We supply inspection equipment to home inspectors and pest-control firms. Their staff now crawl under houses themselves, so we want a crawlspace inspection crawler robot to send in instead.

1. We expect to sell 100 a year. Our customers' technicians must be able to change a worn running-gear part with hand tools.
2. One person carries it and lowers it through a floor hatch of 450 x 600 mm. It weighs no more than 7.5 kg.
3. It passes under ducts 280 mm above the ground while its operator still sees ahead.
4. It drives over pipes 50 mm in diameter. A ridge that comes up under its body must not strand it; it has to drive itself off, forward or in reverse.
5. It reaches 0.6 m/s on level ground, climbs a slope of 25 degrees and turns on the spot.
6. The inspection picture has at least 15x optical zoom and is lit wherever it looks. From the normal driving position it covers 85 degrees to each side, and from 15 degrees down to 80 degrees up, for joists and subfloor. The driver must see the way ahead even while that view is turned elsewhere.
7. It works without a trailing cable. Picture and commands go by Wi-Fi to the inspector's own handheld device. If the link is lost, it brakes within one second.
8. It runs for 1.5 hours on a charge, and recharges from the mains within 5 hours without being opened.
9. It works from 0 to 45 °C on damp soil, under drips and splashes. It will not be submerged.
10. It survives a drop of 0.3 m, landing level.

---

**What the crawlspace asks of the drive**

I allow 6.5 kg, which is 64 N. On a 25 degree slope gravity takes 27 N and soft ground, at 0.15 of the load, another 9 N. That is 36 N, or 0.74 N m on each of four wheels of 82.5 mm radius. Turning on the spot drags the tyres sideways: 0.7 x 64 N x 0.12 m = 5.4 N m, which needs 0.71 N m a wheel on a 314 mm track. A 100:1 gearmotor rated at 1.0 N m, with 3.3 N m at stall, covers both.

A 0.3 m drop brings 19 J. If the tyres give 30 mm, that adds 2 J, and the peak is about 350 N a wheel.

**Getting off a ridge**

Four wheels alone strand the robot once a ridge carries the belly. Taller wheels only move the limit. Another 40 mm of radius would cut the same motors' rated thrust from 48 to 33 N, below the slope's 36 N. Full-length tracks drive the whole belly, but a thrown track leaves the robot under the house.

I keep four driven wheels and add a short toothed belt beside each. It runs from a 28-tooth pulley on the axle up to a 16-tooth idler near the middle. Under the axles the belts clear 59 mm, so a 50 mm pipe passes. A higher ridge slides along the skid under the nose, then meets moving rubber. Tray, rails and panels ramp up inside the belts' lower runs, so an object that has passed one axle rides onto the belts of the other. If a belt fails, the wheels still drive.

The price is speed. The belt's surface moves at 0.23 m/s when the tyre moves at 0.86 m/s, so one slips wherever both touch.

**Fitting two motors across the hull**

Each motor is 72 mm long, and two stand back to back between the rails. A 25 mm coupling on each side would widen the robot from 399 to 449 mm, against a 450 mm hatch. The stainless axle is therefore bored for the motor's shaft. An alloy steel bar, drawn down by two M3 screws, grips the shaft's flat.

The motor's body lies 7 mm above its shaft. Centred, its underside would be at 64 mm, right through the tray's sheet.

Two 6901 bearings sit 30 mm apart in a milled block. The outer one takes 350 x 74/30 = 860 N in the drop, against a static rating of about 1.5 kN. The axle sees 350 N x 44 mm / 170 mm³ = 91 MPa there, against a yield of about 200. A 3 mm cross pin drives the wheel's hex hub.

**A frame without tooling**

At 100 a year I avoid moulds and dies, except for the extruded profile of the camera's heat sink. The tray is 2 mm 5052 aluminium, laser-cut and bent. Two 3 mm rails close its sides, and seven sawn braces and a thin nose strut tie them together. Four sling eyes, bent from 2 mm sheet, are screwed to the rails through the side panels, above the belts. Hood, cover, panels and wing are PETG filament prints, with flat faces for the print bed. Pulleys, idlers, servo cradle and neck are sintered PA12, which suits their slots and teeth. The bearings' outer rings sit in milled or turned 6061. The head's prints are ASA, because the camera warms them.

**A camera that ducks**

A fixed mast leaves the head's top at 279 mm, 1 mm under the ducts. Tilting the whole mast about a low pivot fails too: looking 80 degrees up, it would lay the head's upper axis inside the hood. So there are three axes: pan, lift and tilt. With the mast folded forward and the head level, the top is at 162 + 27 + 53 = 242 mm.

| Axis | Worst need | Servo, rated / peak |
|---|---|---|
| Lift | 0.42 kg head at 109 mm, plus mast: 0.47 N m | 0.7 / 2.0 N m |
| Tilt | 0.42 kg at 44 mm: 0.18 N m | 0.7 / 2.0 N m |
| Pan | 0.6 kg at 100 mm on a 25 degree side slope: 0.25 N m | 0.7 / 2.0 N m |

The pan servo is a 28 mm high type, which leaves almost 4 mm over the front motors; the usual 38 mm case would hit them. A 6805 bearing carries the mast, and the servo's horn floats on its spline. Lift and tilt each have the servo on one side and a brass bush on the other.

**Seeing, power and heat**

An 18x zoom block and a 2 W lamp share the head. A wide-angle camera behind a glass in the nose keeps the driver's view. The head's lamp turns away with the head, so a second 2 W lamp is fixed beside that glass. It is bolted to the tray's lip, which takes its heat, and a notch in the hood's nose goes down over it. Cameras, lamps, computer and router take 17 W. With driving I estimate a mean of 42 W, so a pack of 11.1 V x 6 Ah = 67 Wh lasts 1.6 hours. A charger on the main board takes 19 V through a capped socket in the tail.

The zoom camera's 4 W goes through a pad into a finned aluminium heat sink. At an estimated 0.27 W/K it runs 15 K above the air.

**Keeping drips out and leads slack**

The seam between hood and rear cover is open by 0.5 mm. A gutter under it carries water to both sides, where aprons lead it over the rails. Drain holes empty the tray.

The mast's leads climb in one bundle through a slot in the deck. A spare loop below the deck feeds the motion, and ties keep pull off the plugs. Motor leads run along the walls.

**Assembly and service**

Tray, switch panel, braces, nose lamp and rails come first, then side panels, sling eyes, drive units and belts, then boards and battery. The mast is built into the hood on the bench and goes on with it. Rear cover and wheels close the job.

A drive unit leaves through its window in the rail. Wheel, hub, belt and pulley come off, then four screws, but its leads must first be unplugged at the main board, under the rear cover. Each idler slides 3 mm either way in a slot to tension its belt.

**Check against the brief**

1. Volume and service: met. No piece needs a mould, and running gear comes off with hand tools. Its bearings are glued in, so a worn one is changed with its whole drive unit or idler.
2. Hatch and mass: met, with 399 x 434 mm and 6.5 kg. A slip could drop it on someone, so four eyes on the rails take the hooks of a removable carrying sling, which comes in the box. They sit 30 mm ahead of the middle and 30 mm behind it. I estimate the centre of mass about 5 mm ahead, so the robot hangs nearly level. If two eyes took twice its weight, they would bend at 64 N x 8.5 mm / 14.7 mm³ = 37 MPa.
3. Ducts: met at 242 mm, but only with the camera within 3 degrees of straight ahead. Hood and tyres limit the fold when it is panned.
4. Pipes: the clearance is met, at 59 mm. Climbing a pipe from loose soil and driving off a ridge are to be tested. A stone narrower than the gap between the belts and higher than 84 mm can still catch the tray: its steep walls beside the arch must slope more, or the buyer must say whether such a stone counts.
5. Speed: met by calculation at the pack's nominal 11.1 V, with about 0.75 m/s under load; a nearly empty pack, at 9 V, falls just short of 0.6, so the controller must end the run at a higher voltage. The turn on the spot is met in torque. So is the slope if the wheels share the work evenly, but the rear ones carry more of the weight there and come close to their rated torque. Their share must be worked out from the height of the centre of mass before the slope counts as met. Slope and grip on loose soil are to be tested.
6. View: met, with 18x zoom, 95 degrees each way, and 20 degrees down to 90 up in the driving position. With the head's lamp alone, the nose camera would be left with scattered light while the head looks elsewhere. The nose lamp's 150 lm in a 60 degree cone, or 0.84 sr, give 150 / 0.84 / 3² = 20 lx at 3 m. As it tilts up, the head needs about 320 mm of height.
7. Link: picture and commands go by Wi-Fi, whose reach under a house is to be tested. Braking is met on level ground, and by calculation on a slope. The controller brakes 0.5 s after loss. There is no mechanical brake, and braked motors alone would let the robot creep on a slope, so the controller then holds the wheels by their encoders. At 25 degrees that takes 27 N x 0.0825 m / 4 = 0.56 N m a wheel, against 1.0 rated. With an empty pack or the main switch off, the robot can still creep; a brake that closes without power would end that. There is no separate stop button: if a belt catches a finger, the main switch on the tail cuts motors and servos. Whether that is enough, a risk assessment has still to settle.
8. Running time: missed with a cold or aged pack, otherwise to be tested. The 42 W estimate gives 67 / 42 = 1.6 hours, but a cold or aged pack holds less. Below 42 x 1.5 = 63 Wh it misses, so it needs a larger pack. Charging ends after 4.4 hours: met.
9. Climate: missed at the hot end, the rest to be tested. At 45 °C the zoom camera reaches its 60 °C limit with no margin and may go to standby. It needs a larger heat sink: 0.4 W/K would hold it at 55 °C, but adds weight to the head. It can grow only upward beside the head, since the fins below barely clear hood and tyres as the mast folds. Raised to the head's top, the two outer fins would gain only about 0.04 of the missing 0.13 W/K. The sink's shape has still to be worked out, together with the lift's torque and the folded height. The hull is meant to be splash-proof only.
10. Drop: to be tested. Bearings and axles hold by calculation. I estimate about 185 MPa in the rails, against a yield of 193 MPa, which is the frame's thinnest margin. The stress has to be worked out in full, and the rails made higher in the middle if it stands. The sling eyes' screws sit where the rail is at least 29 mm high, not 21.5 as in the middle, and by the same estimate the stress at their holes stays under 145 MPa.

**Open points**

The model that follows still lacks some changes.

- The larger heat sink and pack hold up its release, as do the points open under 4, 5 and 7 to 10.
- Holding the wheels on a slope is a matter of the controller's program, but it too must work before release.

design.py (build123d, millimetres) builds the pieces and their assembly, and ends with product, the parts list, where each made piece names the folder of its shop programs. Its other words: bodies: what moves as one, the first standing still; joins: how the copies of a body hold; joints: a tree, each at 0 in the pose drawn; stops: copies that meet at the end of a range; couples: gears, screws, belts and cables; rolls: how it runs on the floor; cables: drawn only; order: each copy with the way it comes from, and how far; show: about six seconds of the product at work; along: threaded on before the wire is fixed; yearly: how many are made in a year; spec: the ratings, loads, sizes and flows of such a product; drives: what moves each axis; tools: tool points with their payload; tolerances: datums, sizes and fits that matter, by piece. Part 1 of 4:

FILE: design.py
"""Crawlspace inspection crawler: four driven wheels, four belly belts, and a camera on a pan, lift and tilt mast."""
from functools import cache
from math import asin, cos, pi, radians, sin, tan

from build123d import *


ADD, CUT = Mode.ADD, Mode.SUBTRACT
X, Y, Z = Vector(1, 0, 0), Vector(0, 1, 0), Vector(0, 0, 1)
SIDES = (1, -1)  # left, right
M3_CLEAR, M3_SINK, INSERT_D, LEAD_IN = 3.4, 6.8, 4, 0.4
GAP, BOND = 0.3, 0.02  # between printed pieces that lap; play of a bearing's seat for retaining compound

# Wheels. Places along an axle are distances from the robot's middle plane.
AXLE_X, TYRE_R, WHEEL_MID = 120, 82.5, 157
TREAD_PITCHES, SPOKES = 16, 7
CARCASS = [(79, 0), (76, 26), (69.5, 37.5), (58, 41.3), (48, 36.5), (42.2, 24)]  # radius, half width: crown, shoulder, wall
TYRE_ROOM = [(76.5, 0), (73.6, 25.2), (67.8, 35.6), (58, 38.8), (49.8, 34.6), (44, 20.5)]
LUGS = [  # radius and offset of the top, lean from the crown, phase, slant, length, width
    (81.3, 9.5, 4, 0, -33, 28, 7), (81.7, 13, 6, 11, -33, 7, 7), (79, 28, 20, 9, 0, 7, 7),
    (69.5, 38.4, 64, 20, 24, 17, 7), (66.5, 40.5, 70, 9, 30, 7, 7)]
RIM_SEAT_R, RIM_LIP_R, RIM_HALF, RIM_HUB_D, RIM_HUB_END = 39.5, 42, 26, 20, 176
HEX_AF, HEX_BORE, HEX_FROM, HEX_TO, STUB_D, RIM_WEB = 14, 8, 146, 160, 5, 4  # the 14 mm hex and M5 nut of 3.2 inch monster truck rims
PIN_AT, PIN_D, PIN_L = 153, 3, 12

# Walls, from the inside out
RAIL_IN, RAIL_T, PANEL_T, SKIRT_T = 89, 3, 3, 3
RAIL_OUT = RAIL_IN + RAIL_T
PANEL_OUT = RAIL_OUT + PANEL_T
SKIRT_IN = PANEL_OUT + GAP
SKIRT_OUT = SKIRT_IN + SKIRT_T
COWL_OUT = RAIL_OUT - GAP

# Drive unit: 37 mm gearmotor with a 6 mm D shaft and M3 on a 31 circle, sealed 6901-2RS bearings
MOTOR_FACE, MOTOR_L, MOTOR_D, MOTOR_OFFSET, MOTOR_PCD = 73, 72, 37, 7, 31  # the body lies over its shaft, so that the belly stays above the belts
MOTOR_BOSS_D, MOTOR_BOSS_L, MOTOR_SHAFT_D, MOTOR_SHAFT_L, MOTOR_FLAT, MOTOR_CAP, MOTOR_OUTLET = 12, 6, 6, 22, 2.5, 15, 12.5
MOTOR_HOLES = [(MOTOR_PCD / 2 * cos(radians(a)), MOTOR_PCD / 2 * sin(radians(a)) - MOTOR_OFFSET) for a in (0, 180, 240, 300)]
AXLE_D, AXLE_BRG_D, AXLE_BRG_W, INNER_BRG, OUTER_BRG, END_GAP = 12, 24, 6, 80, 110, 0.8  # the gap at the pilot ring takes the stack's scatter
SHOULDER_D, COLLAR_D, COLLAR_TO, FLAT_FROM, AXLE_FLAT, AXLE_END = 15, 18, 98, 121, 5, 172
SHAFT_CLAMP, SHAFT_CLAMP_AT, SHAFT_CLAMP_SCREW, NOTCH_FLOOR, NOTCH_TO = (17, 4, 7.5), 90.2, 5.5, 2, 94.5  # a steel bar in a notch of the axle presses on the shaft's flat
BLOCK_BODY, BLOCK_FLANGE = (39, -26.5, 15, 16), (58, -31, 16.5, 18)  # length, top, bottom, radius; body and motor pass through the rail
NOSE_D, NOSE_END, SEAL_D, SEAL_T, SEAL_SQUEEZE = 27.5, 120, 21, 3, 0.9
BLOCK_HOLES = [(s * x, y) for x, y in ((23, 5), (21, -22)) for s in SIDES]
BLOCK_BORE, MOTOR_SINK_D, MOTOR_SINK, ACCESS_D = AXLE_BRG_D + BOND, 6, 5.2, 2.8  # the bore is H7

# Belly belts: HTD 290-5M-15
BELT_PITCH, BELT_W, BELT_BACK, BELT_FROM, BELT_SPAN, BELT_RISE = 5, 15, 1.6, 97, 89.5, 19.5
PULLEY_TEETH, IDLER_TEETH, PITCH_DEPTH, FLANGE_T, FLANGE_RISE = 28, 16, 0.57, 1, 0.8  # the flanges stay under the belt's back
PULLEY_R, IDLER_R = (n * BELT_PITCH / (2 * pi) - PITCH_DEPTH for n in (PULLEY_TEETH, IDLER_TEETH))
PULLEY_FROM, IDLER_TO = BELT_FROM - FLANGE_T, BELT_FROM + BELT_W + FLANGE_T
PULLEY_TO, BELL_D, BELL_TO, PULLEY_HUB_D, PULLEY_SCREW_AT = 115, 35, 125, 26, 133  # the pulley reaches over the block's nose like a bell
IDLER_X, IDLER_Z = AXLE_X - BELT_SPAN * cos(radians(BELT_RISE)), TYRE_R + BELT_SPAN * sin(radians(BELT_RISE))
IDLER_BRG_D, IDLER_BRG_W, SPACER_D, SPACER_L, SPACER_BORE, TENSION = 11, 5, 6.8, 3, 5.1, 3  # sealed 685-2RS bearings
STANDOFF_D, SLEEVE_D, SLEEVE_LIP_D = 12, 14, 9.5
BELT_LEAN = asin((PULLEY_R - IDLER_R) / BELT_SPAN)  # of each run from the line between the pulleys
RAMP_SLOPE = radians(BELT_RISE) + BELT_LEAN


def ramp(inside, knee, floor):
    """The ends of a line that runs so far inside a belt's lower run, from x = knee down to z = floor."""
    under_axle = TYRE_R - (PULLEY_R + BELT_BACK - inside) / cos(RAMP_SLOPE)
    return [(knee, under_axle + (AXLE_X - knee) * tan(RAMP_SLOPE)), (AXLE_X - (floor - under_axle) / tan(RAMP_SLOPE), floor)]


# Chassis. Its belly ramps up toward the arch inside the belts' lower runs, so that what passes under an axle rides on the belts
SHEET_T, BEND_R, BELLY_Z, FLOOR_Z = 2, 2, 62, 65
TUB, RAIL_RAMP = [(68, 120), *ramp(4.5, 70, FLOOR_Z)], ramp(2, 68, BELLY_Z)
TRAY_LINE = [(-190, 154), (-190, 118), (-155, FLOOR_Z), *[(-x, z) for x, z in TUB[::-1]], *TUB, (139, FLOOR_Z), (160, 80), (160, 107)]  # middle of the sheet, with a skid at the nose
TAIL_X, ARCH_TOP, CHIN_X = TRAY_LINE[0][0], TUB[0][1] + SHEET_T / 2, TRAY_LINE[-1][0]
DRAIN_D, DRAINS, DECK_DRAIN, EYE_NOTCH = 5, [(end * 126, side * 60) for end in SIDES for side in SIDES], (-8, 83), (20, 86.5)
BRACE, BRACE_X, BRACE_HOLE_Y, BRACE_SIDE_HOLE_Y, BRACE_THREAD = 10, 60, 45, 70, 10
BRACE_Z, TAIL_BRACE_X, NOSE_BRACE_ALONG, HEEL_BRACE_ALONG = ARCH_TOP + BRACE / 2, TAIL_X + (SHEET_T + BRACE) / 2, 17, 54
FREE_BRACES = [(end * 90, 86.5) for end in (-1, 1)]  # from rail to rail, clear of the tray
STRUT_T, STRUT_AT = 6, (134, 116)  # a flat brace between the pan servo and the wide-angle camera
RAIL_BELLY = [(0, 118.5), (24, 111), (29, 104.5), (62, 103.5), *RAIL_RAMP]
CHIN, HEEL = [(138, BELLY_Z), (160.5, 78)], (-155.5, BELLY_Z)
RAIL_LINE = [*RAIL_BELLY, *CHIN, (160.5, 118), (148, 123), (95, 140), (-191, 140), (-191, 115), HEEL, *[(-x, z) for x, z in RAIL_BELLY[:0:-1]]]
FRONT_SCREWS, REAR_SCREWS = [(78, 103), (108, 119)], [(-78, 103), (-108, 119), (-168, 105)]  # of the side panels
TAIL_SCREW_Y, TAIL_SCREW_Z = 60, 148
SLING_AT, SLING_W, SLING_EYE_D, SLING_SCREW_X = (30, 132), 22, 7, 6  # eyes for a carrying sling, above the belts
SLING_HOLES = [(end * SLING_AT[0] + x, SLING_AT[1]) for end in SIDES for x in (-SLING_SCREW_X, SLING_SCREW_X)]

# Switch panel: switch, fuse and charge socket lie in wells of the tail
SWITCH_PANEL, SWITCH_PANEL_ALONG, SWITCH_PANEL_SCREW_Y, PANEL_WELL = (124, 36), 28, 56.5, 12
SWITCH_HOLE, SWITCH_WELL, SWITCH_DEPTH = (30, 22), (38, 31), 26  # 30 x 22 rocker switch
FUSE_Y, JACK_Y, ROUND_WELL_D, ROUND_HOLE_D, FUSE_DEPTH, JACK_DEPTH = 36, -36, 28, 12.4, 40, 14

# Side panels
SEAM_X = -4
PANEL_BELLY = [(25, 109), (25, 119.5), (45, 119.5), (45, 103.5), (62, 102.5), *RAIL_RAMP]
FRONT_PANEL = [(SEAM_X + 0.3, 117), *PANEL_BELLY, *CHIN, (160.5, 121), (132, 131), (78, 151), (58, 170), (43, 174), (37, 157.5), (9, 165), (SEAM_X + 0.3, 118)]
REAR_PANEL = [(SEAM_X - 0.3, 117), (SEAM_X - 0.3, 118), (-18, 164), (-18, 199.5), (-57, 199.5), (-178, 158.5), (-178, 95), HEEL, *[(-x, z) for x, z in PANEL_BELLY[::-1]]]
COVER_SCREW, EAR_SCREW = (-55, 193.5), (50.5, 164)
NOSE_SCREW_Y, NOSE_SCREW_Z = 60, 89  # from the front, under the bumpers

# Rear cover
ROOF_Z, ROOF_T, ROOF_FRONT, COVER_BACK, FACET_SLOPE, COVER_CORNER_R = 205.5, 5, -7, -194, 0.3, 3
ROOF_ARC = [(-187, 165), (-130, 187), (-70, 203.5)]
ROOF_EDGE = [(COVER_BACK, 159), (-57, ROOF_Z)]
SKIRT_TAB = [(8.5, 168), (SEAM_X - 0.5, 125.5), (-17, 163.5)]
SKIRT_ARC = [SKIRT_TAB[-1], (-42, 166), (-63, 176.5)]
SKIRT_TAIL = [(-156, 141), (-176, 131), (-188, 142), (COVER_BACK, 142)]
PANE_T, PANE_SINK, PANE_GAP, LEDGE = 1.5, 2.6, 0.4, 2.5
REAR_PANE_X, REAR_PANE = -157, [(-29, 88), (-16.5, 37), (29, 49), (29, 72)]
FRONT_PANE_X, FRONT_PANE = -93, [(-29, 49), (14, 37), (29, 88), (-29, 74.5)]
DISC_X, DISC_D, DISC_T, DISC_SINK, DISC_SEAT_D = -126, 65, 2.4, 3.2, 68.5
BADGE_X, BADGE_HALF, BADGE_T = (-55, -45, -25), 63, 3

# Hood
HOOD_T, COWL_BACK, COWL_LOW, NOSE_X, NOSE_LOW = 4.5, -14, 140.5, 164, 84
SEAM_GAP = 0.5  # across the roof
COWL_ARC = [(ROOF_FRONT + SEAM_GAP, 204.3), (25, 199.5), (47, 187.5)]
DECK_ROWS = [  # x; half width and height of the middle, of the ridge; height of the side edge
    (33, 88, 187.5, 94, 187.3, 186.5), (47, 88, 187.5, 94, 187.3, 186.5), (64, 90, 177.3, 94, 175.3, 171), (74, 60, 171.3, 66, 169.8, 161.5),
    (80, 52, 166, 58, 165, 156), (132, 38, 148.5, 47, 148, 137), (NOSE_X, 35, 116, 91, 127, 126)]
BUMPER_ROWS = [(35, 115, (174, 111.5), (181, 106)), (90, 125, (172, 119), (178, 111)), (SKIRT_OUT, 125, (168, 121), (169, 111))]  # y, height at the root, shoulder, tip
BUMPER_LOW, BUMPER_TIP = 91, 3
HOOD_SKIRT, EAR_R = [(42, 188), (33.5, 155.5), (81, 136), (140, 110), (156, NOSE_LOW)], 6
SCREEN_AT, SCREEN_SLOPE, SCREEN_SINK = (62, 178.5), 0.6, 1.7
SCREEN = [(-13.5, 85), (1.5, 87), (11.5, 57), (11.5, -57), (1.5, -87), (-13.5, -85)]
WELL_R, WELL_FLOOR, WELL_T = 34.5, 143, 3  # it is open at the front, and drains over the nose
UPSTAND_R, UPSTAND_TOP = 23.5, 146.5  # round the pan housing, under the cradle's skirt
HARNESS_X, HARNESS_Y, HARNESS_SLOT = 96, -69, (22, 8)
CLIP_SCREW, CLIP_FOOT, CLIP_W = (-32, -24), 8, 10  # P-clip under the pan housing that grips the harness behind its spare loop
HARNESS_TIES = [((95, -66.5, 163.5), (0.1, 0.35, 1)), ((105, -39.5, 191.5), (0.2, 0.7, 1))]  # place and way of the harness
HARNESS_D, TIE_D, TIE_T, TIE_W = 5.5, 5.3, 1, 2.5  # ties and clip squeeze it
EYE_Z, EYE_BOARD, EYE_HOLES = 104, 143.5, 28  # 32 mm board camera
WINDOW_D, WINDOW_LEDGE_D, WINDOW_LEDGE_T, WINDOW_WAY = 20, 25, 2.5, 15  # its glass lies 1 under the nose's face, on a ledge that takes a blow
NOSE_LAMP_AT, NOSE_LAMP_D, NOSE_LAMP_L, NOSE_LAMP_STEM = (30, 95), 18, 8, 12  # bolted to the tray's lip, which takes its heat
GUTTER_X, GUTTER_WALL = (-12, -4.5), 2  # a gutter under the roof's seam
GUTTER_CROWN, GUTTER_SPOUT, DRIP_BEAD = 196, 194, 2  # its floor in the middle and at the ends; the cover's edge drips into it
APRON = [(6.5, 165), (SEAM_X + 0.8, 130), (SEAM_X - 0.8, 130), (COWL_BACK, 165)]  # between the side panels, it leads the gutter's water out over the rail

# Rear wing
WING_AT, WING_CHORD, WING_T, WING_HALF = (-214, 135), 24, 11, 90
WING_PLATE = [(-194.5, 140.5), (-214, 143.5), (-227.5, 141), (-231, 134.5), (-222, 126.5), (-205, 131.5), (-194.5, 137)]
WING_ARM = [(-208, 134), (-186, 116), (-178.3, 114.5), (-178.3, 140), (-196, 140)]
WING_HOLES = [(-186, 135), (-182.5, 119.5)]  # between them the tail brace's screw shows through a hole

# Servos: standard size, 40 x 20 x 38, holes 48 x 10, 25-tooth spline
SERVO_NOSE, SERVO_TAIL, SERVO_W, SERVO_H, LUG_L, LUG_TOP, LUG_UNDER, SPLINE_D = 10, 30, 20, 38, 7, 8.5, 11, 5.9
PAN_SERVO_H = 28  # the low-profile case, which clears the front motors
SERVO_HOLES = [(x, s * 5) for x in (SERVO_NOSE + 4, -SERVO_TAIL - 4) for s in SIDES]
HORN_D, HORN_TOP, HORN_PCD, ARM_HOLE, SPLINE_TEETH, SPLINE_DEPTH = 20, 5.5, 14, 15, 25, 0.3
HORN_HOLES = [(HORN_PCD / 2 * cos(radians(a)), HORN_PCD / 2 * sin(radians(a))) for a in range(0, 360, 90)]

# Pan stage: sealed 6805-2RS bearing. It hangs in the hood, and the mast lifts off with it
PAN_X, PAN_BRG_BORE, PAN_BRG_D, PAN_BRG_W, PAN_BRG_Z = AXLE_X, 25, 37, 7, 140
HOUSING_Z, HOUSING_R, HOUSING_FOOT, HOUSING_HOLES = 130.5, 21, 4.5, [(x, side * 24) for x in (14, -20) for side in SIDES]
HOUSING_BASE = (59, -38.5, 21.5, 5)  # width, back, front, radius
PAN_SERVO_Z, HORN_FLOAT = HOUSING_Z + LUG_TOP, 0.7  # the horn slides on its spline, so that the bearing alone sets the turret's height
HUB_D, CRADLE_Z, CRADLE_SKIRT_R, CRADLE_SKIRT = 28.5, 148, 26.5, 3.5

# Mast. Places on the mast and head are measured from their own pivots.
LIFT_X, LIFT_Z, LIFT_LEAN, HEAD_DIP = 127, 162, 7, 8
CRADLE_R, CHEEK_Y, CLAMP_X, CLAMP_SCREW_Y = 33, 22.8, -27, (-8, 2)
FORK_W, FORK_HALF, FORK_TOP, FORK_HOLES = 22, 27, 42.5, (16, 30)
STOP_PAST, STOP_HIGH, REST_ALONG = 4, 18, 12  # the fork meets the cradle so many degrees past each end of the lift, so far from its pivot
LIFT_SERVO_Y = FORK_HALF - SHEET_T - HORN_TOP
BUSH_D, BUSH_BORE, BUSH_L, BUSH_FLANGE_D, BUSH_FLANGE_T = 6, 3.2, 5, 8.5, 1.5
NECK_HALF, NECK_TOP, NECK_BLEND, KNUCKLE_R, KNUCKLE_Y = 25, 50.5, 1, 9.5, 22
TILT_AT, ARM_ANGLE = (-27, 59.5), 42
HEAD_BACK, HEAD_FRONT, HEAD_FLOOR, HEAD_TOP, HEAD_HALF, HEAD_WALL = -12.5, 77, 10.5, 53, 26.5, 2.5
TILT_SERVO_Y = HEAD_HALF + 0.5
LENS_Z, ZOOM_SCREWS, BEZEL_T, BEZEL_SCREW = 31, [(x, s * 14) for x in (25, 55) for s in SIDES], 4, (69, 19.5)
GLASS_D, GLASS_T, BEZEL_BEAD = 33, 2, 1.2
HEAD_CABLE, HEAD_CABLE_WAY, ZOOM_SOCKET = (-6.4, 0), (6, 14), (-1.5, 28)  # the way through the floor passes the camera's 12 x 5 plug
SINK_X, SINK_EDGE, SINK_T, SINK_BEVEL = (21, 66), -19, 4, 20  # heat sink under head and lamp; its front leans, to clear the hood when the mast folds
FIN_Y, FIN_PITCH, FIN_T = -6, 8, 1.6
FIN_TIPS = [*[(1, HEAD_FLOOR)] * 5, (-17, 21), (-17, 21), (-15, 21), (-11, 36), (-7, 32)]  # each fin's bottom and top: over the neck, under the lamp, beyond it
HEAD_PAD_X, HEAD_PAD = 40, (22, 35)  # window in the floor for the pad between camera and heat sink
LAMP_X, LAMP_SIDE, LAMP_AT, LAMP_D, LAMP_FLANGE = (27, 73), 28, (40.5, 37.5), 22, 4
LAMP_SCREWS, CAP_SCREWS, CAP_CABLE = [(35, 18.5), (56, 18.5)], [(-10.5, 10.5), (10.5, -10.5)], (4, 7)
LAMP_FOOT = [(side * 5, 0) for side in SIDES]

# Tie points of the harness on cradle, neck and head: a bar on two posts, with the leads lying along it
ANCHOR_D, ANCHOR_L, ANCHOR_POST, ANCHOR_RISE, CHEEK_TOP = 3.2, 8, 2, 3.1, 20
NECK_GRIP, CAMERA_GRIP, LEAD_GRIP = 5, 3.8, 2.6  # across the tied leads
LIFT_ANCHOR = Plane((-8, ANCHOR_D / 2 - CHEEK_Y, CHEEK_TOP + ANCHOR_RISE), x_dir=Z, z_dir=X)  # Z runs along the bar, X toward the leads
NECK_ANCHOR = Plane((-22.5, -KNUCKLE_Y - ANCHOR_RISE, 39), x_dir=-Y, z_dir=Z)
TILT_ANCHOR, CAMERA_ANCHOR = (Plane((HEAD_BACK + ANCHOR_D / 2, side * 18, HEAD_FLOOR - ANCHOR_RISE), x_dir=-X, z_dir=Y) for side in SIDES)
LAMP_ANCHOR = Plane((68, 0, HEAD_FLOOR - ANCHOR_RISE), x_dir=X, z_dir=Y)

# Electrics
PACK_X, PACK, PACK_FLOOR, PACK_SCREW_Y, STRAP_W, STRAP_T = -33, (38, 138, 36), 4, 78, 20, 1.2
POWER_PLUG, CHARGE_PLUG, PLUG_Z, PLUG_IN, PLUG_OUT = (38, 14.2, 6.8), (-19, 11, 4), 26, 8, 8  # y, width and height of the pack's sockets
POWER_PITCH = 7.2  # XT60
SHELF_Z, SHELF_T, SHELF_HALF, BOARD_Z = BRACE_Z + BRACE / 2, 3, 80, 140
BOARD_X, BOARD_L, BOARD_W, BOARD_T, BOARD_R = -128, 96, 150, 1.6, 3
BOARD_HOLES = [(a * 43, y) for a in SIDES for y in (-70, 0, 70)]
SOCKETS = {  # on the main board, from its middle
    "battery": (40.5, 52), "charger": (-42, -9.5), "pack": (-42, -28), "nose lamp": (40, 39.5), "computer": (40, 30), "router": (40, 12.5), "pan": (40, -12), "lift": (40, -23.5), "tilt": (40, -35), "lamp": (40, -45.5), "camera": (40, -55),
    "front left": (20, 68), "rear left": (-20, 68), "front right": (20, -68), "rear right": (-20, -68)}
STANDOFF_TOP = ARCH_TOP - SHEET_T + 8
COMPUTER_AT, COMPUTER_HOLES = (23, 40), [(a * 24.5, y) for a in SIDES for y in (39, -19)]  # 85 x 56 computer, holes 58 x 49
COMPUTER_PAD_Y, COMPUTER_PAD = 53, 40  # under the processor, down to the tray
ROUTER_AT, ROUTER_HOLES = (23, -58), [(a * 20, b * 21) for a in SIDES for b in SIDES]
ANTENNA_AT = (-62, 165)


# Features that many pieces share

def block(x, y, z, mode=ADD):
    """A box between two values on each axis."""
    with Locations((sum(x) / 2, sum(y) / 2, sum(z) / 2)):
        Box(abs(x[1] - x[0]), abs(y[1] - y[0]), abs(z[1] - z[0]), mode=mode)


def boss(at, along, d, length, mode=ADD):
    with Locations(Plane(at, z_dir=along)):
        Cylinder(d / 2, length, align=(Align.CENTER, Align.CENTER, Align.MIN), mode=mode)


def bore(at, along, d, depth):
    boss(at, along, d, depth, CUT)


def sink(at, along):
    """The countersink of an ISO 10642 M3 screw."""
    with Locations(Plane(at, z_dir=along)):
        Cone(M3_SINK / 2, 1.4, M3_SINK / 2 - 1.4, align=(Align.CENTER, Align.CENTER, Align.MIN), mode=CUT)


def anchor(plane, foot):
    """A tie point; its posts run along foot to the face that carries it."""
    boss(plane.origin - plane.z_dir * ANCHOR_L / 2, plane.z_dir, ANCHOR_D, ANCHOR_L)
    with Locations(*[Plane(plane.origin + plane.z_dir * end * (ANCHOR_L - ANCHOR_POST) / 2, x_dir=plane.z_dir, z_dir=foot) for end in SIDES]):
        Box(ANCHOR_POST, ANCHOR_D, ANCHOR_RISE, align=(Align.CENTER, Align.CENTER, Align.MIN))


def outline(points, plane=Plane.XY, grow=0):
    with BuildSketch(plane) as sketch:
        with BuildLine():
            Polyline(*points, close=True)
        make_face()
        if grow:
            offset(amount=grow, kind=Kind.INTERSECTION)
    return sketch.sketch


def across(profile, y0, y1, mode=ADD):
    """A side profile, drawn in XZ, carried from y0 to y1."""
    sketch = outline(profile, Plane.XZ) if isinstance(profile, list) else profile
    extrude(Pos(0, min(y0, y1), 0) * sketch, amount=abs(y1 - y0), dir=Y, mode=mode)


def turned(profile, mode=ADD):
    """A profile of (radius, z) revolved about Z."""
    revolve(outline(profile, Plane.XZ), Axis.Z, mode=mode)


def folded(line, plane):
    """The section of a bent sheet about its middle line."""
    with BuildSketch(plane) as section:
        with BuildLine():
            FilletPolyline(*line, radius=BEND_R + SHEET_T / 2)
        trace(line_width=SHEET_T)
    return section.sketch


def channel(half, low, top):
    """The middle line of a sheet bent to a U, from its outside sizes."""
    y, z = half - SHEET_T / 2, top - SHEET_T / 2
    return [(-y, low), (-y, z), (y, z), (y, low)]


def block_outline(sizes, plane, play=0):
    """A rounded plate about an axis, from its width, its two ends along Y and its radius."""
    width, low, top, r = sizes
    with BuildSketch(plane) as sketch:
        with Locations((0, (low + top) / 2)):
            RectangleRounded(width + 2 * play, top - low + 2 * play, r + play)
    return sketch.sketch


def block_window(end, sizes, play, wall, drop=0):
    """The window that takes a bearing block's body or flange; drop opens it downward."""
    length, top, bottom, r = sizes
    extrude(block_outline((length, top, bottom + drop, r), Plane((end * AXLE_X, 0, TYRE_R), x_dir=X, z_dir=Y), play), amount=wall, mode=CUT)


def switch_wells(depth):
    """The three wells of the switch panel, sunk from the tail's face."""
    with BuildPart() as wells:
        with BuildSketch():
            RectangleRounded(*SWITCH_WELL, 3)
            with Locations((FUSE_Y, 0), (JACK_Y, 0)):
                Circle(ROUND_WELL_D / 2)
        extrude(amount=-depth)
    return wells.part


def tray_plane(leg, along):
    """The tray's outer face, so far along one of its legs; z points outward."""
    (x0, z0), (x1, z1) = TRAY_LINE[leg:leg + 2]
    way = Vector(x1 - x0, 0, z1 - z0).normalized()
    out = Y.cross(way)
    return Plane(Vector(x0, 0, z0) + way * along + out * SHEET_T / 2, x_dir=way, z_dir=out)


def roof_plane(x, depth=0):
    """The plane that touches the rear cover's arc at x, sunk by depth."""
    arc = Edge.make_three_point_arc(*[(a, 0, b) for a, b in ROOF_ARC])
    angle = asin((x - arc.arc_center.X) / arc.radius)
    out = Vector(sin(angle), 0, cos(angle))
    return Plane(arc.arc_center + out * (arc.radius - depth), x_dir=Y.cross(out), z_dir=out)


FORK_LINE = channel(FORK_HALF, 0, FORK_TOP)
TAIL_FACE = Plane(tray_plane(1, SWITCH_PANEL_ALONG).origin, x_dir=Y, z_dir=tray_plane(1, 0).z_dir)
SKIDS = [tray_plane(9, NOSE_BRACE_ALONG), tray_plane(1, HEEL_BRACE_ALONG)]  # the tray's face under the low braces
BRACES = [*[Pos(x, 0, BRACE_Z) for x in (TAIL_BRACE_X, -BRACE_X, BRACE_X)], *[skid.offset(-SHEET_T - BRACE / 2).location for skid in SKIDS], *[Pos(x, 0, z) for x, z in FREE_BRACES]]
SCREEN_SEAT = Plane((SCREEN_AT[0], 0, SCREEN_AT[1]), x_dir=(1, 0, -SCREEN_SLOPE), z_dir=(SCREEN_SLOPE, 0, 1)).offset(-SCREEN_SINK)
HOUSING_PLAN = Plane((0, 0, 0), x_dir=-Y, z_dir=Z)
RAIL_SUNK = [*[(place.position.X, place.position.Z) for place in BRACES[1:]], STRUT_AT]
RAIL_TAPPED = [*WING_HOLES, *FRONT_SCREWS, *REAR_SCREWS, *SLING_HOLES, *[(end * AXLE_X + x, TYRE_R - y) for end in SIDES for x, y in BLOCK_HOLES]]
STANDOFFS = [(at[0] + x, at[1] + y) for at, holes in ((COMPUTER_AT, COMPUTER_HOLES), (ROUTER_AT, ROUTER_HOLES)) for x, y in holes]


# Shell

def roof_body(drop, half, foot):
    """The rear cover's mass under a roof lowered by drop, with its two long facets; foot closes the profile from front to back."""
    low = lambda points: [(x, z - drop) for x, z in points]
    back, crest = low(ROOF_EDGE)
    with BuildPart() as body:
        with BuildSketch(Plane.XZ):
            with BuildLine():
                ThreePointArc(*low(ROOF_ARC))
                Polyline(low(ROOF_ARC)[2], crest, (ROOF_FRONT, crest[1]), *foot)
                Polyline(*foot[-1:], *([] if drop else [back]), low(ROOF_ARC)[0])
            make_face()
        extrude(amount=half, both=True)
        rise = (crest[1] - back[1]) / (crest[0] - back[0])
        for side in SIDES:
            split(bisect_by=Plane((back[0], side * SKIRT_OUT, back[1]), z_dir=(-rise, side * FACET_SLOPE, 1)), keep=Keep.BOTTOM)
    return body.part


def make_rear_cover():
    inside_back = COVER_BACK + SKIRT_T - GAP
    with BuildPart() as cover:
        add(roof_body(0, SKIRT_OUT, [*SKIRT_TAB, *SKIRT_TAIL[1:]]))
        fillet(cover.edges().filter_by(Axis.Y).group_by(Axis.Z)[-1].sort_by(Axis.X)[-1], COVER_CORNER_R)
        add(roof_body(ROOF_T, SKIRT_IN, [(ROOF_FRONT, 120), (inside_back, 120), (inside_back, 156.5)]), mode=CUT)
        block((ROOF_FRONT, 20), (-SKIRT_IN, SKIRT_IN), (120, 210), CUT)
        with BuildSketch(Plane.XZ) as arch:
            with BuildLine():
                ThreePointArc(*SKIRT_ARC)
                Polyline(SKIRT_ARC[2], *SKIRT_TAIL[:2], (SKIRT_TAIL[1][0], 120), (SKIRT_ARC[0][0], 120), SKIRT_ARC[0])
            make_face()
        extrude(amount=SKIRT_OUT, both=True, mode=CUT)
        block((ROOF_FRONT - DRIP_BEAD, ROOF_FRONT), (-RAIL_IN, RAIL_IN), (ROOF_Z - ROOF_T - DRIP_BEAD, ROOF_Z - ROOF_T))
        for side in SIDES:
            for x, pane in ((REAR_PANE_X, REAR_PANE), (FRONT_PANE_X, FRONT_PANE)):
                corners, seat = [(a, side * b) for a, b in pane], roof_plane(x, PANE_SINK)
                extrude(outline(corners, seat, PANE_GAP), amount=5, dir=seat.z_dir, mode=CUT)
                extrude(outline(corners, seat, -LEDGE), amount=6, both=True, mode=CUT)
            bore((COVER_SCREW[0], side * SKIRT_OUT, COVER_SCREW[1]), -side * Y, M3_CLEAR, SKIRT_T)
            bore((COVER_BACK, side * TAIL_SCREW_Y, TAIL_SCREW_Z), X, M3_CLEAR, SKIRT_T)
        seat = roof_plane(DISC_X, DISC_SINK)
        bore(seat.origin, seat.z_dir, DISC_SEAT_D, 5)
        bore(seat.origin, -seat.z_dir, DISC_D - 8, 5)
    return cover.part


def deck_body(drop, half):
    """The faceted deck and nose, lowered by drop."""
    sections = []
    for x, y_mid, z_mid, y_ridge, z_ridge, z_edge in DECK_ROWS:
        left = [(y_mid, z_mid - drop), (y_ridge, z_ridge - drop), (half, z_edge - drop), (half, NOSE_LOW - drop)]
        sections.append(outline(left + [(-y, z) for y, z in left[::-1]], Plane.YZ.offset(x - 0.5 * (bool(drop) and x == DECK_ROWS[0][0]))))
    with BuildPart() as body:
        loft(sections, ruled=True)
    return body.part


def make_hood():
    deck, nose_in, cowl_in = deck_body(0, SKIRT_OUT), NOSE_X - SKIRT_T, COWL_OUT - PANEL_T
    (x0, z0), (x1, z1), (x2, z2) = COWL_ARC
    lip, seat = ROOF_Z - ROOF_T - GAP, HOUSING_Z + HOUSING_FOOT  # under the rear cover; on the pan housing
    (ear_x, ear_z), (chin_x, chin_z) = HOOD_SKIRT[0], HOOD_SKIRT[-1]
    with BuildSketch(Plane.XZ) as past_skirt:
        with BuildLine():
            FilletPolyline((x2 + 2, ear_z), *HOOD_SKIRT[:2], radius=EAR_R)
            Polyline(*HOOD_SKIRT[1:], (chin_x, chin_z - 4), (ear_x - 12, chin_z - 4), (ear_x - 12, ear_z + 1), (x2 + 2, ear_z + 1), (x2 + 2, ear_z))
        make_face()
    with BuildPart() as fittings:
        boss((PAN_X, 0, WELL_FLOOR - WELL_T), Z, 2 * (WELL_R + WELL_T), 35)
        for x, y in HOUSING_HOLES:
            boss((PAN_X + x, y, seat), Z, 10, WELL_FLOOR - seat)
        for y in SIDES:
            for z in SIDES:
                boss((EYE_BOARD, y * EYE_HOLES / 2, EYE_Z + z * EYE_HOLES / 2), X, 5.6, nose_in - EYE_BOARD + 1)
        add(Pos(0, 0, -1) * deck, mode=Mode.INTERSECT)
    with BuildPart() as hood:
        with BuildSketch(Plane.XZ):
            with BuildLine():
                ThreePointArc(*COWL_ARC)
                Polyline((x2, z2), (x2, COWL_LOW), (COWL_BACK, COWL_LOW), (COWL_BACK, lip), (x0, lip), (x0, z0))
            make_face()
        extrude(amount=COWL_OUT, both=True)
        add(deck)
        add(split(deck_body(HOOD_T, SKIRT_IN), Plane.YZ.offset(nose_in), keep=Keep.BOTTOM, mode=Mode.PRIVATE), mode=CUT)
        with BuildSketch(Plane.XZ):
            with BuildLine():
                ThreePointArc((-1, z0 - 3), (x1 - 1, z1 - 3), (x2, z2 - HOOD_T))
                Polyline((x2, z2 - HOOD_T), (x2, 140), (COWL_BACK - 1, 140), (COWL_BACK - 1, lip - 2.4), (-4, lip - 2.4), (-1, z0 - 3))
            make_face()
        extrude(amount=cowl_in, both=True, mode=CUT)
        block((COWL_BACK, GUTTER_X[1] + GUTTER_WALL), (-COWL_OUT, COWL_OUT), (GUTTER_SPOUT - GUTTER_WALL, lip))  # gutter
        loft([outline([(GUTTER_X[0], floor), (GUTTER_X[1], floor), (GUTTER_X[1], lip), (GUTTER_X[0], lip)], Plane.XZ.offset(y))
              for y, floor in ((-COWL_OUT, GUTTER_SPOUT), (0, GUTTER_CROWN), (COWL_OUT, GUTTER_SPOUT))], ruled=True, mode=CUT)
        for side in SIDES:
            across(past_skirt.sketch, side * COWL_OUT, side * 100, CUT)
            with BuildPart(mode=Mode.PRIVATE) as apron:
                across(APRON, side * COWL_OUT, side * PANEL_OUT)
                block((COWL_BACK, APRON[0][0]), (0, side * (RAIL_OUT + GAP)), (APRON[1][1], COWL_LOW), CUT)
                split(bisect_by=Plane((0, side * COWL_OUT, APRON[0][1]), z_dir=(0, side, 1)), keep=Keep.BOTTOM)
            add(apron.part)
            across([(30, COWL_LOW), (60, COWL_LOW), (60, 176), (46, 185), (30, 185)], side * cowl_in, side * COWL_OUT)
            boss((EAR_SCREW[0], side * COWL_OUT, EAR_SCREW[1]), -side * Y, 9, 7)
            bore((EAR_SCREW[0], side * COWL_OUT, EAR_SCREW[1]), -side * Y, INSERT_D, 7)
            bore((EAR_SCREW[0], side * SKIRT_OUT, EAR_SCREW[1]), -side * Y, M3_CLEAR, SKIRT_T)
            bore((nose_in, side * NOSE_SCREW_Y, NOSE_SCREW_Z), X, M3_CLEAR + GAP, SKIRT_T)
            loft([outline([(NOSE_X - 2, BUMPER_LOW), (NOSE_X - 2, root), shoulder, tip, (tip[0], tip[1] - BUMPER_TIP)], Plane.XZ.offset(-side * y))
                  for y, root, shoulder, tip in BUMPER_ROWS], ruled=True)
        add(fittings.part)
        bore((PAN_X, 0, WELL_FLOOR), Z, 2 * WELL_R, 35)
        boss((PAN_X, 0, WELL_FLOOR - WELL_T), Z, 2 * UPSTAND_R, UPSTAND_TOP - WELL_FLOOR + WELL_T)
        with BuildPart(mode=Mode.PRIVATE) as chin:  # the upstand runs down into the nose
            boss((PAN_X, 0, seat), Z, 2 * UPSTAND_R, WELL_FLOOR - seat)
            block((PAN_X - UPSTAND_R, PAN_X + HOUSING_HOLES[0][0]), (-UPSTAND_R, UPSTAND_R), (seat, WELL_FLOOR), CUT)
        add(chin.part)
        extrude(block_outline(HOUSING_BASE, HOUSING_PLAN.shift_origin((PAN_X, 0, 0)).offset(seat), GAP), amount=-10, mode=CUT)
        bore((PAN_X, 0, seat), Z, 2 * (HOUSING_R + GAP), 15)
        for x, y in HOUSING_HOLES:
            bore((PAN_X + x, y, seat), Z, INSERT_D, 6.5)
        extrude(outline(SCREEN, SCREEN_SEAT, PANE_GAP), amount=3, dir=SCREEN_SEAT.z_dir, mode=CUT)
        extrude(outline(SCREEN, SCREEN_SEAT, -LEDGE), amount=4, both=True, mode=CUT)
        with BuildSketch(Plane.XY.offset(140)):
            with Locations((HARNESS_X, HARNESS_Y)):
                SlotOverall(*HARNESS_SLOT)
        extrude(amount=30, mode=CUT)
        boss((nose_in, 0, EYE_Z), -X, WINDOW_LEDGE_D, WINDOW_LEDGE_T)
        bore((nose_in, 0, EYE_Z), -X, WINDOW_WAY, WINDOW_LEDGE_T + 2)
        bore((nose_in, 0, EYE_Z), X, WINDOW_D + 2 * GAP, SKIRT_T)
        with BuildSketch(Plane.YZ.offset(nose_in - 1)):  # notch that goes down over the nose lamp
            with Locations((NOSE_LAMP_AT[0], NOSE_LAMP_AT[1] - 20)):
                SlotCenterToCenter(40, NOSE_LAMP_D + 1, rotation=90)
        extrude(amount=22, mode=CUT)
        for y in SIDES:
            for z in SIDES:
                bore((EYE_BOARD, y * EYE_HOLES / 2, EYE_Z + z * EYE_HOLES / 2), X, 1.7, 6.5)
    return hood.part


def make_front_panel():
    with BuildPart() as panel:
        across(FRONT_PANEL, 0, PANEL_T)
        block_window(1, BLOCK_FLANGE, 0.6, PANEL_T, 20)
        for x, z in (EAR_SCREW, *FRONT_SCREWS, *SLING_HOLES[:2]):
            bore((x, 0, z), Y, M3_CLEAR + GAP, PANEL_T)
    return panel.part


@cache
def make_rear_panel_left():
    with BuildPart() as panel:
        across(REAR_PANEL, 0, PANEL_T)
        boss((COVER_SCREW[0], 0, COVER_SCREW[1]), -Y, 9, 4)
        bore((COVER_SCREW[0], PANEL_T, COVER_SCREW[1]), -Y, INSERT_D, 7)
        block_window(-1, BLOCK_FLANGE, 0.6, PANEL_T, 20)
        for x, z in (*REAR_SCREWS, *SLING_HOLES[2:]):
            bore((x, 0, z), Y, M3_CLEAR + GAP, PANEL_T)
    return panel.part


def make_rear_panel_right():
    return mirror(make_rear_panel_left(), Plane.XZ)


def pane(corners):
    with BuildPart() as sheet:
        extrude(outline(corners), amount=PANE_T, dir=Z)
    return sheet.part


def make_rear_pane():
    return pane(REAR_PANE)


def make_front_pane():
    return pane(FRONT_PANE)


def make_windscreen():
    return pane(SCREEN)


def make_roof_disc():
    r = DISC_D / 2
    with BuildPart() as disc:
        turned([(0, 0), (r, 0), (r, DISC_T - 0.4), (r - 0.4, DISC_T), (r - 3, DISC_T), (r - 3.4, DISC_T - 0.6), (r - 4.2, DISC_T - 0.6), (r - 4.6, DISC_T), (1.2, DISC_T), (0.8, DISC_T - 0.6), (0, DISC_T - 0.6)])
    return disc.part


def make_badge():
    back, corner, front = BADGE_X
    with BuildPart() as badge:
        with BuildSketch():
            with BuildLine():
                ThreePointArc((corner, -BADGE_HALF), (back, 0), (corner, BADGE_HALF))
                Polyline((corner, BADGE_HALF), (front, BADGE_HALF), (front, -BADGE_HALF), (corner, -BADGE_HALF))
            make_face()
        extrude(amount=BADGE_T)
        chamfer(badge.faces().sort_by(Axis.Z)[-1].edges(), 0.8)
    return badge.part


def make_wing():
    with BuildPart() as wing:
        with BuildSketch(Plane.XZ):
            with Locations(WING_AT):
                Ellipse(WING_CHORD / 2, WING_T / 2, rotation=8)
        extrude(amount=WING_HALF, both=True)
        with BuildSketch(Plane.XZ, mode=Mode.PRIVATE) as plate:
            with BuildLine():
                Spline(*WING_PLATE)
                Line(WING_PLATE[-1], WING_PLATE[0])
            make_face()
        for side in SIDES:
            across(plate.sketch, side * WING_HALF, side * PANEL_OUT)
            across(WING_ARM, side * RAIL_OUT, side * PANEL_OUT)
            for x, z in WING_HOLES:
                bore((x, side * RAIL_OUT, z), side * Y, M3_CLEAR, PANEL_T)
            bore((TAIL_BRACE_X, side * RAIL_OUT, BRACE_Z), side * Y, 6.2, PANEL_T)  # the screw's head bears on the rail, not on plastic
    return wing.part


# Chassis

def make_chassis_tray():
    with BuildPart() as tray:
        across(folded(TRAY_LINE, Plane.XZ), -RAIL_IN, RAIL_IN)
        under, tail, chin = ARCH_TOP - SHEET_T, TAIL_X - SHEET_T / 2, CHIN_X - SHEET_T / 2
        for side in SIDES:
            for end in SIDES:
                bore((end * BRACE_X, side * BRACE_HOLE_Y, under), Z, M3_CLEAR, SHEET_T)
            bore((DECK_DRAIN[0], side * DECK_DRAIN[1], under), Z, DRAIN_D, SHEET_T)
            bore((PACK_X, side * PACK_SCREW_Y, under), Z, 4.2, SHEET_T)  # clinch nuts
            bore((tail, side * TAIL_SCREW_Y, TAIL_SCREW_Z), X, 4.2, SHEET_T)
            bore((chin, side * NOSE_SCREW_Y, NOSE_SCREW_Z), X, 4.2, SHEET_T)
            bore((tail, side * BRACE_SIDE_HOLE_Y, BRACE_Z), X, M3_CLEAR, SHEET_T)
            for face, y in (*[(skid, BRACE_HOLE_Y) for skid in SKIDS], (TAIL_FACE, SWITCH_PANEL_SCREW_Y)):
                bore(face.origin + Y * side * y, -face.z_dir, M3_CLEAR, SHEET_T)
        for x, y in STANDOFFS:
            bore((x, y, under), Z, 4.2, SHEET_T)
        for x, y in DRAINS:
            bore((x, y, FLOOR_Z - SHEET_T / 2), Z, DRAIN_D, SHEET_T)
        block((chin, chin + SHEET_T), (-EYE_NOTCH[0], EYE_NOTCH[0]), (EYE_NOTCH[1], TRAY_LINE[-1][1] + 1), CUT)
        bore((chin, *NOSE_LAMP_AT), X, ROUND_HOLE_D, SHEET_T)
        add(TAIL_FACE.location * switch_wells(SHEET_T), mode=CUT)
    return tray.part


def make_switch_panel():
    """Z points out of the tail, with the tray's outer face at z = 0."""
    with BuildPart() as panel:
        with BuildSketch(Plane.XY.offset(-SHEET_T)):
            RectangleRounded(*SWITCH_PANEL, 4)
        extrude(amount=-PANEL_WELL)
        add(switch_wells(PANEL_WELL), mode=CUT)
        with BuildSketch(Plane.XY.offset(-PANEL_WELL)):
            Rectangle(*SWITCH_HOLE)
            with Locations((FUSE_Y, 0), (JACK_Y, 0)):
                Circle(ROUND_HOLE_D / 2)
        extrude(amount=-SHEET_T, mode=CUT)
        for side in SIDES:
            bore((side * SWITCH_PANEL_SCREW_Y, 0, -SHEET_T), -Z, INSERT_D, 7.5)
    return panel.part


@cache
def make_rail_left():
    with BuildPart() as rail:
        across(RAIL_LINE, 0, RAIL_T)
        for end in SIDES:
            block_window(end, BLOCK_BODY, GAP, RAIL_T)
            with BuildSketch(Plane.XZ):
                with Locations((end * IDLER_X, IDLER_Z)):
                    SlotCenterToCenter(2 * TENSION, 5.4)
            extrude(amount=-RAIL_T, mode=CUT)
        for x, z in (*RAIL_SUNK, (TAIL_BRACE_X, BRACE_Z)):
            bore((x, 0, z), Y, M3_CLEAR, RAIL_T)
        for x, z in RAIL_SUNK:
            sink((x, RAIL_T, z), -Y)
        for x, z in RAIL_TAPPED:
            bore((x, 0, z), Y, 3, RAIL_T)
    return rail.part


def make_rail_right():
    return mirror(make_rail_left(), Plane.XZ)


def tie_bar(thickness):
    """A bar from rail to rail, tapped at both ends."""
    with BuildPart() as bar:
        Box(thickness, 2 * RAIL_IN, BRACE)
        for side in SIDES:
            bore((0, side * RAIL_IN, 0), -side * Y, 3, BRACE_THREAD)
            bore((0, side * RAIL_IN, 0), -side * Y, 2.5, BRACE_THREAD + 2)
    return bar.part


def make_nose_strut():
    return tie_bar(STRUT_T)


def make_cross_brace():
    with BuildPart() as brace:
        add(tie_bar(BRACE))
        for side in SIDES:
            bore((0, side * BRACE_HOLE_Y, -BRACE / 2), Z, 3, BRACE)
            bore((-BRACE / 2, side * BRACE_SIDE_HOLE_Y, 0), X, 3, BRACE)
    return brace.part


def make_sling_eye():
    """Y points out of the robot's side, with the panel's face at y = 0 and the screws at z = 0."""
    with BuildPart() as eye:
        extrude(folded([(SHEET_T / 2, -4), (SHEET_T / 2, 8), (16, 8)], Plane.YZ.offset(-SLING_W / 2)), amount=SLING_W, dir=X)
        fillet(eye.edges().filter_by(Axis.Z).group_by(Axis.Y)[-1], 4)
        bore((0, 9.5, 8 - SHEET_T / 2), Z, SLING_EYE_D, SHEET_T)
        for side in SIDES:
            bore((side * SLING_SCREW_X, 0, 0), Y, M3_CLEAR, SHEET_T)
    return eye.part


def make_board_shelf():
    back, front, top = TAIL_BRACE_X - BRACE / 2 + 0.5, -BRACE_X + BRACE / 2 - 0.5, SHELF_T
    with BuildPart() as shelf:
        with BuildSketch():
            with Locations(((back + front) / 2, 0)):
                RectangleRounded(front - back, 2 * SHELF_HALF, 4)
            with Locations(*[(BOARD_X, side * 35) for side in SIDES]):
                RectangleRounded(66, 50, 6, mode=CUT)
            with Locations(*[(-72.5, side * 40) for side in SIDES]):
                RectangleRounded(12, 52, 4, mode=CUT)  # cable ways
        extrude(amount=top)
        for x, y in BOARD_HOLES:
            boss((BOARD_X + x, y, 0), Z, 8, BOARD_Z - SHELF_Z)
            bore((BOARD_X + x, y, BOARD_Z - SHELF_Z), -Z, INSERT_D, 7.5)
        for x in (TAIL_BRACE_X, -BRACE_X):
            for side in SIDES:
                bore((x, side * BRACE_HOLE_Y, 0), Z, M3_CLEAR, top)
    return shelf.part


def make_battery_cradle():
    length, width = PACK[0] + 0.6, PACK[1] + 0.6
    with BuildPart() as cradle:
        with BuildSketch():
            RectangleRounded(length + 4.8, width + 4.8, 3)
        extrude(amount=PACK_FLOOR + 14)
        with BuildSketch():
            RectangleRounded(14, 2 * PACK_SCREW_Y + 12, 3)
        extrude(amount=PACK_FLOOR)
        block((-length / 2, length / 2), (-width / 2, width / 2), (PACK_FLOOR, 30), CUT)
        slot = (-STRAP_W / 2 - 1, STRAP_W / 2 + 1)
        block((-30, 30), slot, (0, STRAP_T + 0.4), CUT)
        for side in SIDES:
            block((side * PACK[0] / 2, side * 30), slot, (0, 30), CUT)
            bore((0, side * PACK_SCREW_Y, 0), Z, M3_CLEAR, PACK_FLOOR)
    return cradle.part


def make_main_board():
    with BuildPart() as board:
        with BuildSketch():
            RectangleRounded(BOARD_L, BOARD_W, BOARD_R)
            with Locations(*BOARD_HOLES):
                Circle(3.2 / 2, mode=CUT)
        extrude(amount=BOARD_T)
    return board.part


# Drive units. Z runs outward along the axle from the robot's middle plane, and Y downward.

def make_bearing_block():
    seat_end = OUTER_BRG + AXLE_BRG_W
    with BuildPart() as housing:
        extrude(block_outline(BLOCK_BODY, Plane.XY.offset(MOTOR_FACE)), amount=RAIL_OUT - MOTOR_FACE)
        chamfer(housing.edges().group_by(Axis.Z)[0], LEAD_IN)
        extrude(block_outline(BLOCK_FLANGE, Plane.XY.offset(RAIL_OUT)), amount=PANEL_T)
        boss((0, 0, PANEL_OUT), Z, NOSE_D, NOSE_END - PANEL_OUT)
        r = BLOCK_BORE / 2
        turned([(0, MOTOR_FACE), (r + LEAD_IN, MOTOR_FACE), (r, MOTOR_FACE + LEAD_IN), (r, seat_end), (SEAL_D / 2, seat_end), (SEAL_D / 2, NOSE_END), (0, NOSE_END)], CUT)
        for x, y in MOTOR_HOLES:
            bore((x, y, PANEL_OUT), -Z, M3_CLEAR, PANEL_OUT - MOTOR_FACE)
            bore((x, y, PANEL_OUT), -Z, MOTOR_SINK_D, MOTOR_SINK)
        for x, y in BLOCK_HOLES:
            bore((x, y, PANEL_OUT), -Z, M3_CLEAR, PANEL_T)
            sink((x, y, PANEL_OUT), -Z)
        for side in SIDES:
            bore((side * SHAFT_CLAMP_SCREW, 0, SHAFT_CLAMP_AT), Y, ACCESS_D, BLOCK_BODY[2])  # for the key of the shaft clamp; the rail covers them
    return housing.part


SEAT_R, PULLEY_SEAT_R, HEX_SEAT_R, STUB_R = (AXLE_D + 0.01) / 2, (AXLE_D - 0.1) / 2, (HEX_BORE - 0.04) / 2, STUB_D / 2  # the 6901's seats are 12.01 h6, about k5
COLLAR_FROM = INNER_BRG + AXLE_BRG_W

AXLE_PROFILE = [  # radius, z
    (SEAT_R - LEAD_IN, INNER_BRG), (SEAT_R, INNER_BRG + LEAD_IN), (SEAT_R, COLLAR_FROM), (SHOULDER_D / 2, COLLAR_FROM), (COLLAR_D / 2, COLLAR_FROM + 1.5), (COLLAR_D / 2, COLLAR_TO),
    (SHOULDER_D / 2, COLLAR_TO), (SHOULDER_D / 2, OUTER_BRG), (SEAT_R, OUTER_BRG), (SEAT_R, NOSE_END - SEAL_T - 1), (PULLEY_SEAT_R, NOSE_END - SEAL_T - 0.5),
    (PULLEY_SEAT_R, HEX_FROM - LEAD_IN), (PULLEY_SEAT_R - LEAD_IN, HEX_FROM),
    (HEX_SEAT_R, HEX_FROM), (HEX_SEAT_R, HEX_TO - 1), (HEX_SEAT_R - 0.5, HEX_TO - 0.5), (STUB_R, HEX_TO - 0.5), (STUB_R, AXLE_END - 0.6), (STUB_R - 0.6, AXLE_END)]
AXLE_BORE = MOTOR_FACE + MOTOR_SHAFT_L + 1 - INNER_BRG


def make_axle():
    with BuildPart() as axle:
        turned([(0, INNER_BRG), *AXLE_PROFILE, (0, AXLE_END)])
        r = MOTOR_SHAFT_D / 2
        turned([(0, INNER_BRG), (r + LEAD_IN, INNER_BRG), (r, INNER_BRG + LEAD_IN), (r, INNER_BRG + AXLE_BORE), (2.9, INNER_BRG + AXLE_BORE), (2.9, INNER_BRG + AXLE_BORE + 0.8), (0, INNER_BRG + AXLE_BORE + 1.85)], CUT)
        block((-AXLE_D, AXLE_D), (AXLE_FLAT, AXLE_D), (FLAT_FROM, HEX_FROM), CUT)
        block((-AXLE_D, AXLE_D), (NOTCH_FLOOR, AXLE_D), (COLLAR_FROM, NOTCH_TO), CUT)
        for side in SIDES:
            bore((side * SHAFT_CLAMP_SCREW, NOTCH_FLOOR, SHAFT_CLAMP_AT), -Y, 3, COLLAR_D)
        bore((0, -AXLE_D, PIN_AT), Y, PIN_D, 2 * AXLE_D)
    return axle.part


def make_shaft_clamp():
    with BuildPart() as bar:
        Box(*SHAFT_CLAMP, align=(Align.CENTER, Align.MIN, Align.CENTER))
        for side in SIDES:
            bore((side * SHAFT_CLAMP_SCREW, 0, 0), Y, M3_CLEAR, SHAFT_CLAMP[1])
    return bar.part


PILOT_L, PILOT_D, PILOT_BORE, PILOT_RIM_D, PILOT_RELIEF = INNER_BRG - MOTOR_FACE - END_GAP, AXLE_BRG_D - 0.04, MOTOR_BOSS_D + 0.05, 20.5, 1


def make_pilot_ring():
    r = PILOT_D / 2
    with BuildPart() as ring:
        turned([(PILOT_BORE / 2, 0), (r, 0), (r, PILOT_L - LEAD_IN), (r - LEAD_IN, PILOT_L), (PILOT_RIM_D / 2, PILOT_L), (PILOT_RIM_D / 2, PILOT_L - PILOT_RELIEF), (PILOT_BORE / 2, PILOT_L - PILOT_RELIEF)])
    return ring.part


def tube(outside, inside, length):
    with BuildPart() as ring:
        with BuildSketch():
            Circle(outside / 2)
            Circle(inside / 2, mode=CUT)
        extrude(amount=length)
    return ring.part


def make_felt_seal():
    return tube(SEAL_D - 0.1, AXLE_D - 2 * SEAL_SQUEEZE, SEAL_T)


def make_hex_hub():
    with BuildPart() as hub:
        with BuildSketch():
            RegularPolygon(HEX_AF / 2, 6, major_radius=False)
            Circle(HEX_BORE / 2, mode=CUT)
        extrude(amount=HEX_TO - HEX_FROM)
        bore((0, -HEX_AF, PIN_AT - HEX_FROM), Y, PIN_D + 0.1, 2 * HEX_AF)
    return hub.part


def toothed(radius, teeth, z0, z1):
    """An HTD 5M ring of teeth."""
    with BuildPart() as pulley:
        with BuildSketch(Plane.XY.offset(z0)):
            Circle(radius)
            with PolarLocations(radius, teeth):
                SlotOverall(4.4, 3.2, mode=CUT)
        extrude(amount=z1 - z0)
    return pulley.part


def make_axle_pulley():
    """Its one flange is on the inner side and the idler's on the outer, so that belt and idler go on straight."""
    with BuildPart() as pulley:
        add(toothed(PULLEY_R, PULLEY_TEETH, PULLEY_FROM, PULLEY_TO))
        boss((0, 0, PULLEY_FROM - 0.4), Z, 2 * (PULLEY_R + FLANGE_RISE), FLANGE_T + 0.2)
        boss((0, 0, PULLEY_TO), Z, BELL_D, BELL_TO - PULLEY_TO)
        boss((0, 0, BELL_TO), Z, PULLEY_HUB_D, HEX_FROM - 1 - BELL_TO)
        bore((0, 0, FLAT_FROM), -Z, NOSE_D + 2, FLAT_FROM - PANEL_OUT)
        with BuildSketch(Plane.XY.offset(FLAT_FROM)):
            Circle(PULLEY_SEAT_R + GAP / 2)
            with Locations((0, AXLE_FLAT + GAP / 2 + 2)):
                Rectangle(AXLE_D, 4, mode=CUT)
        extrude(amount=HEX_FROM - FLAT_FROM, mode=CUT)
        block((-5, 5), (12, 14), (BELL_TO, HEX_FROM), CUT)
        bore((0, 12, PULLEY_SCREW_AT), -Y, INSERT_D, 6)
        bore((0, 12, PULLEY_SCREW_AT), -Y, M3_CLEAR, 8)
    return pulley.part


def make_idler():
    face = PULLEY_FROM + SLEEVE_L
    with BuildPart() as idler:
        add(toothed(IDLER_R, IDLER_TEETH, PULLEY_FROM, face))
        boss((0, 0, face), Z, 2 * (IDLER_R + FLANGE_RISE), FLANGE_T + 0.2)
        bore((0, 0, PULLEY_FROM), Z, SLEEVE_D + GAP, SLEEVE_L)
        bore((0, 0, face), Z, 10.2, 2)  # close round the bolt's head
    return idler.part


SLEEVE_L, SLEEVE_BORE = FLANGE_T + BELT_W + 0.2, IDLER_BRG_D + BOND


def make_idler_sleeve():
    r, outside, lip = SLEEVE_BORE / 2, SLEEVE_D / 2, SLEEVE_LIP_D / 2
    with BuildPart() as sleeve:
        turned([(lip, 0), (outside, 0), (outside, SLEEVE_L - LEAD_IN), (outside - LEAD_IN, SLEEVE_L), (r + LEAD_IN, SLEEVE_L), (r, SLEEVE_L - LEAD_IN), (r, FLANGE_T), (lip, FLANGE_T)])
    return sleeve.part


def make_idler_spacer():
    return tube(SPACER_D, SPACER_BORE, SPACER_L)


def make_idler_standoff():
    with BuildPart() as standoff:
        turned([(SPACER_BORE / 2, 0), (STANDOFF_D / 2, 0), (STANDOFF_D / 2, PANEL_T), (SPACER_D / 2, PANEL_T), (SPACER_D / 2, BELT_FROM - RAIL_OUT), (SPACER_BORE / 2, BELT_FROM - RAIL_OUT)])
    return standoff.part


def make_belt():
    touch = lambda x, r, side: (x + r * sin(BELT_LEAN), side * r * cos(BELT_LEAN))
    with BuildPart() as belt:
        with BuildSketch():
            for back, mode in ((BELT_BACK, ADD), (0, CUT)):
                big, small = PULLEY_R + back, IDLER_R + back
                with BuildLine():
                    ThreePointArc(touch(0, big, 1), (-big, 0), touch(0, big, -1))
                    Line(touch(0, big, -1), touch(BELT_SPAN, small, -1))
                    ThreePointArc(touch(BELT_SPAN, small, -1), (BELT_SPAN + small, 0), touch(BELT_SPAN, small, 1))
                    Line(touch(BELT_SPAN, small, 1), touch(0, big, 1))
                make_face(mode=mode)
            for side in SIDES:  # the teeth of the free runs; those in the pulleys are left out
                x, y = touch(0, PULLEY_R - 0.3, side)
                with Locations(*[(x + k * BELT_PITCH * cos(BELT_LEAN), y - side * k * BELT_PITCH * sin(BELT_LEAN)) for k in range(3, 16)]):
                    Circle(1.5)
        extrude(amount=BELT_W)
    return belt.part


def make_gearmotor():
    back = MOTOR_FACE - MOTOR_L
    with BuildPart() as motor:
        boss((0, -MOTOR_OFFSET, MOTOR_FACE), -Z, MOTOR_D, 26.5)
        boss((0, -MOTOR_OFFSET, back), Z, 34.6, MOTOR_L - 26.5)
        boss((0, -MOTOR_OFFSET, back), Z, 35.2, MOTOR_CAP)  # encoder cap
        block((-5, 5), (8, MOTOR_OUTLET + 2.2), (back + MOTOR_CAP - 6, back + MOTOR_CAP))  # outlet of its two leads, which pass the rail's window with it
        boss((0, 0, MOTOR_FACE), Z, MOTOR_BOSS_D, MOTOR_BOSS_L)
        bore((0, 0, MOTOR_FACE - 4), Z, MOTOR_SHAFT_D + 0.05, MOTOR_BOSS_L + 4)
        for x, y in MOTOR_HOLES:
            bore((x, y, MOTOR_FACE), -Z, 3, 4.5)
    return motor.part


def make_gearmotor_shaft():
    with BuildPart() as shaft:
        boss((0, 0, MOTOR_FACE - 4), Z, MOTOR_SHAFT_D - 0.03, MOTOR_SHAFT_L + 4)
        block((-3, 3), (MOTOR_FLAT, 4), (MOTOR_FACE + 6.5, MOTOR_FACE + MOTOR_SHAFT_L), CUT)
    return shaft.part
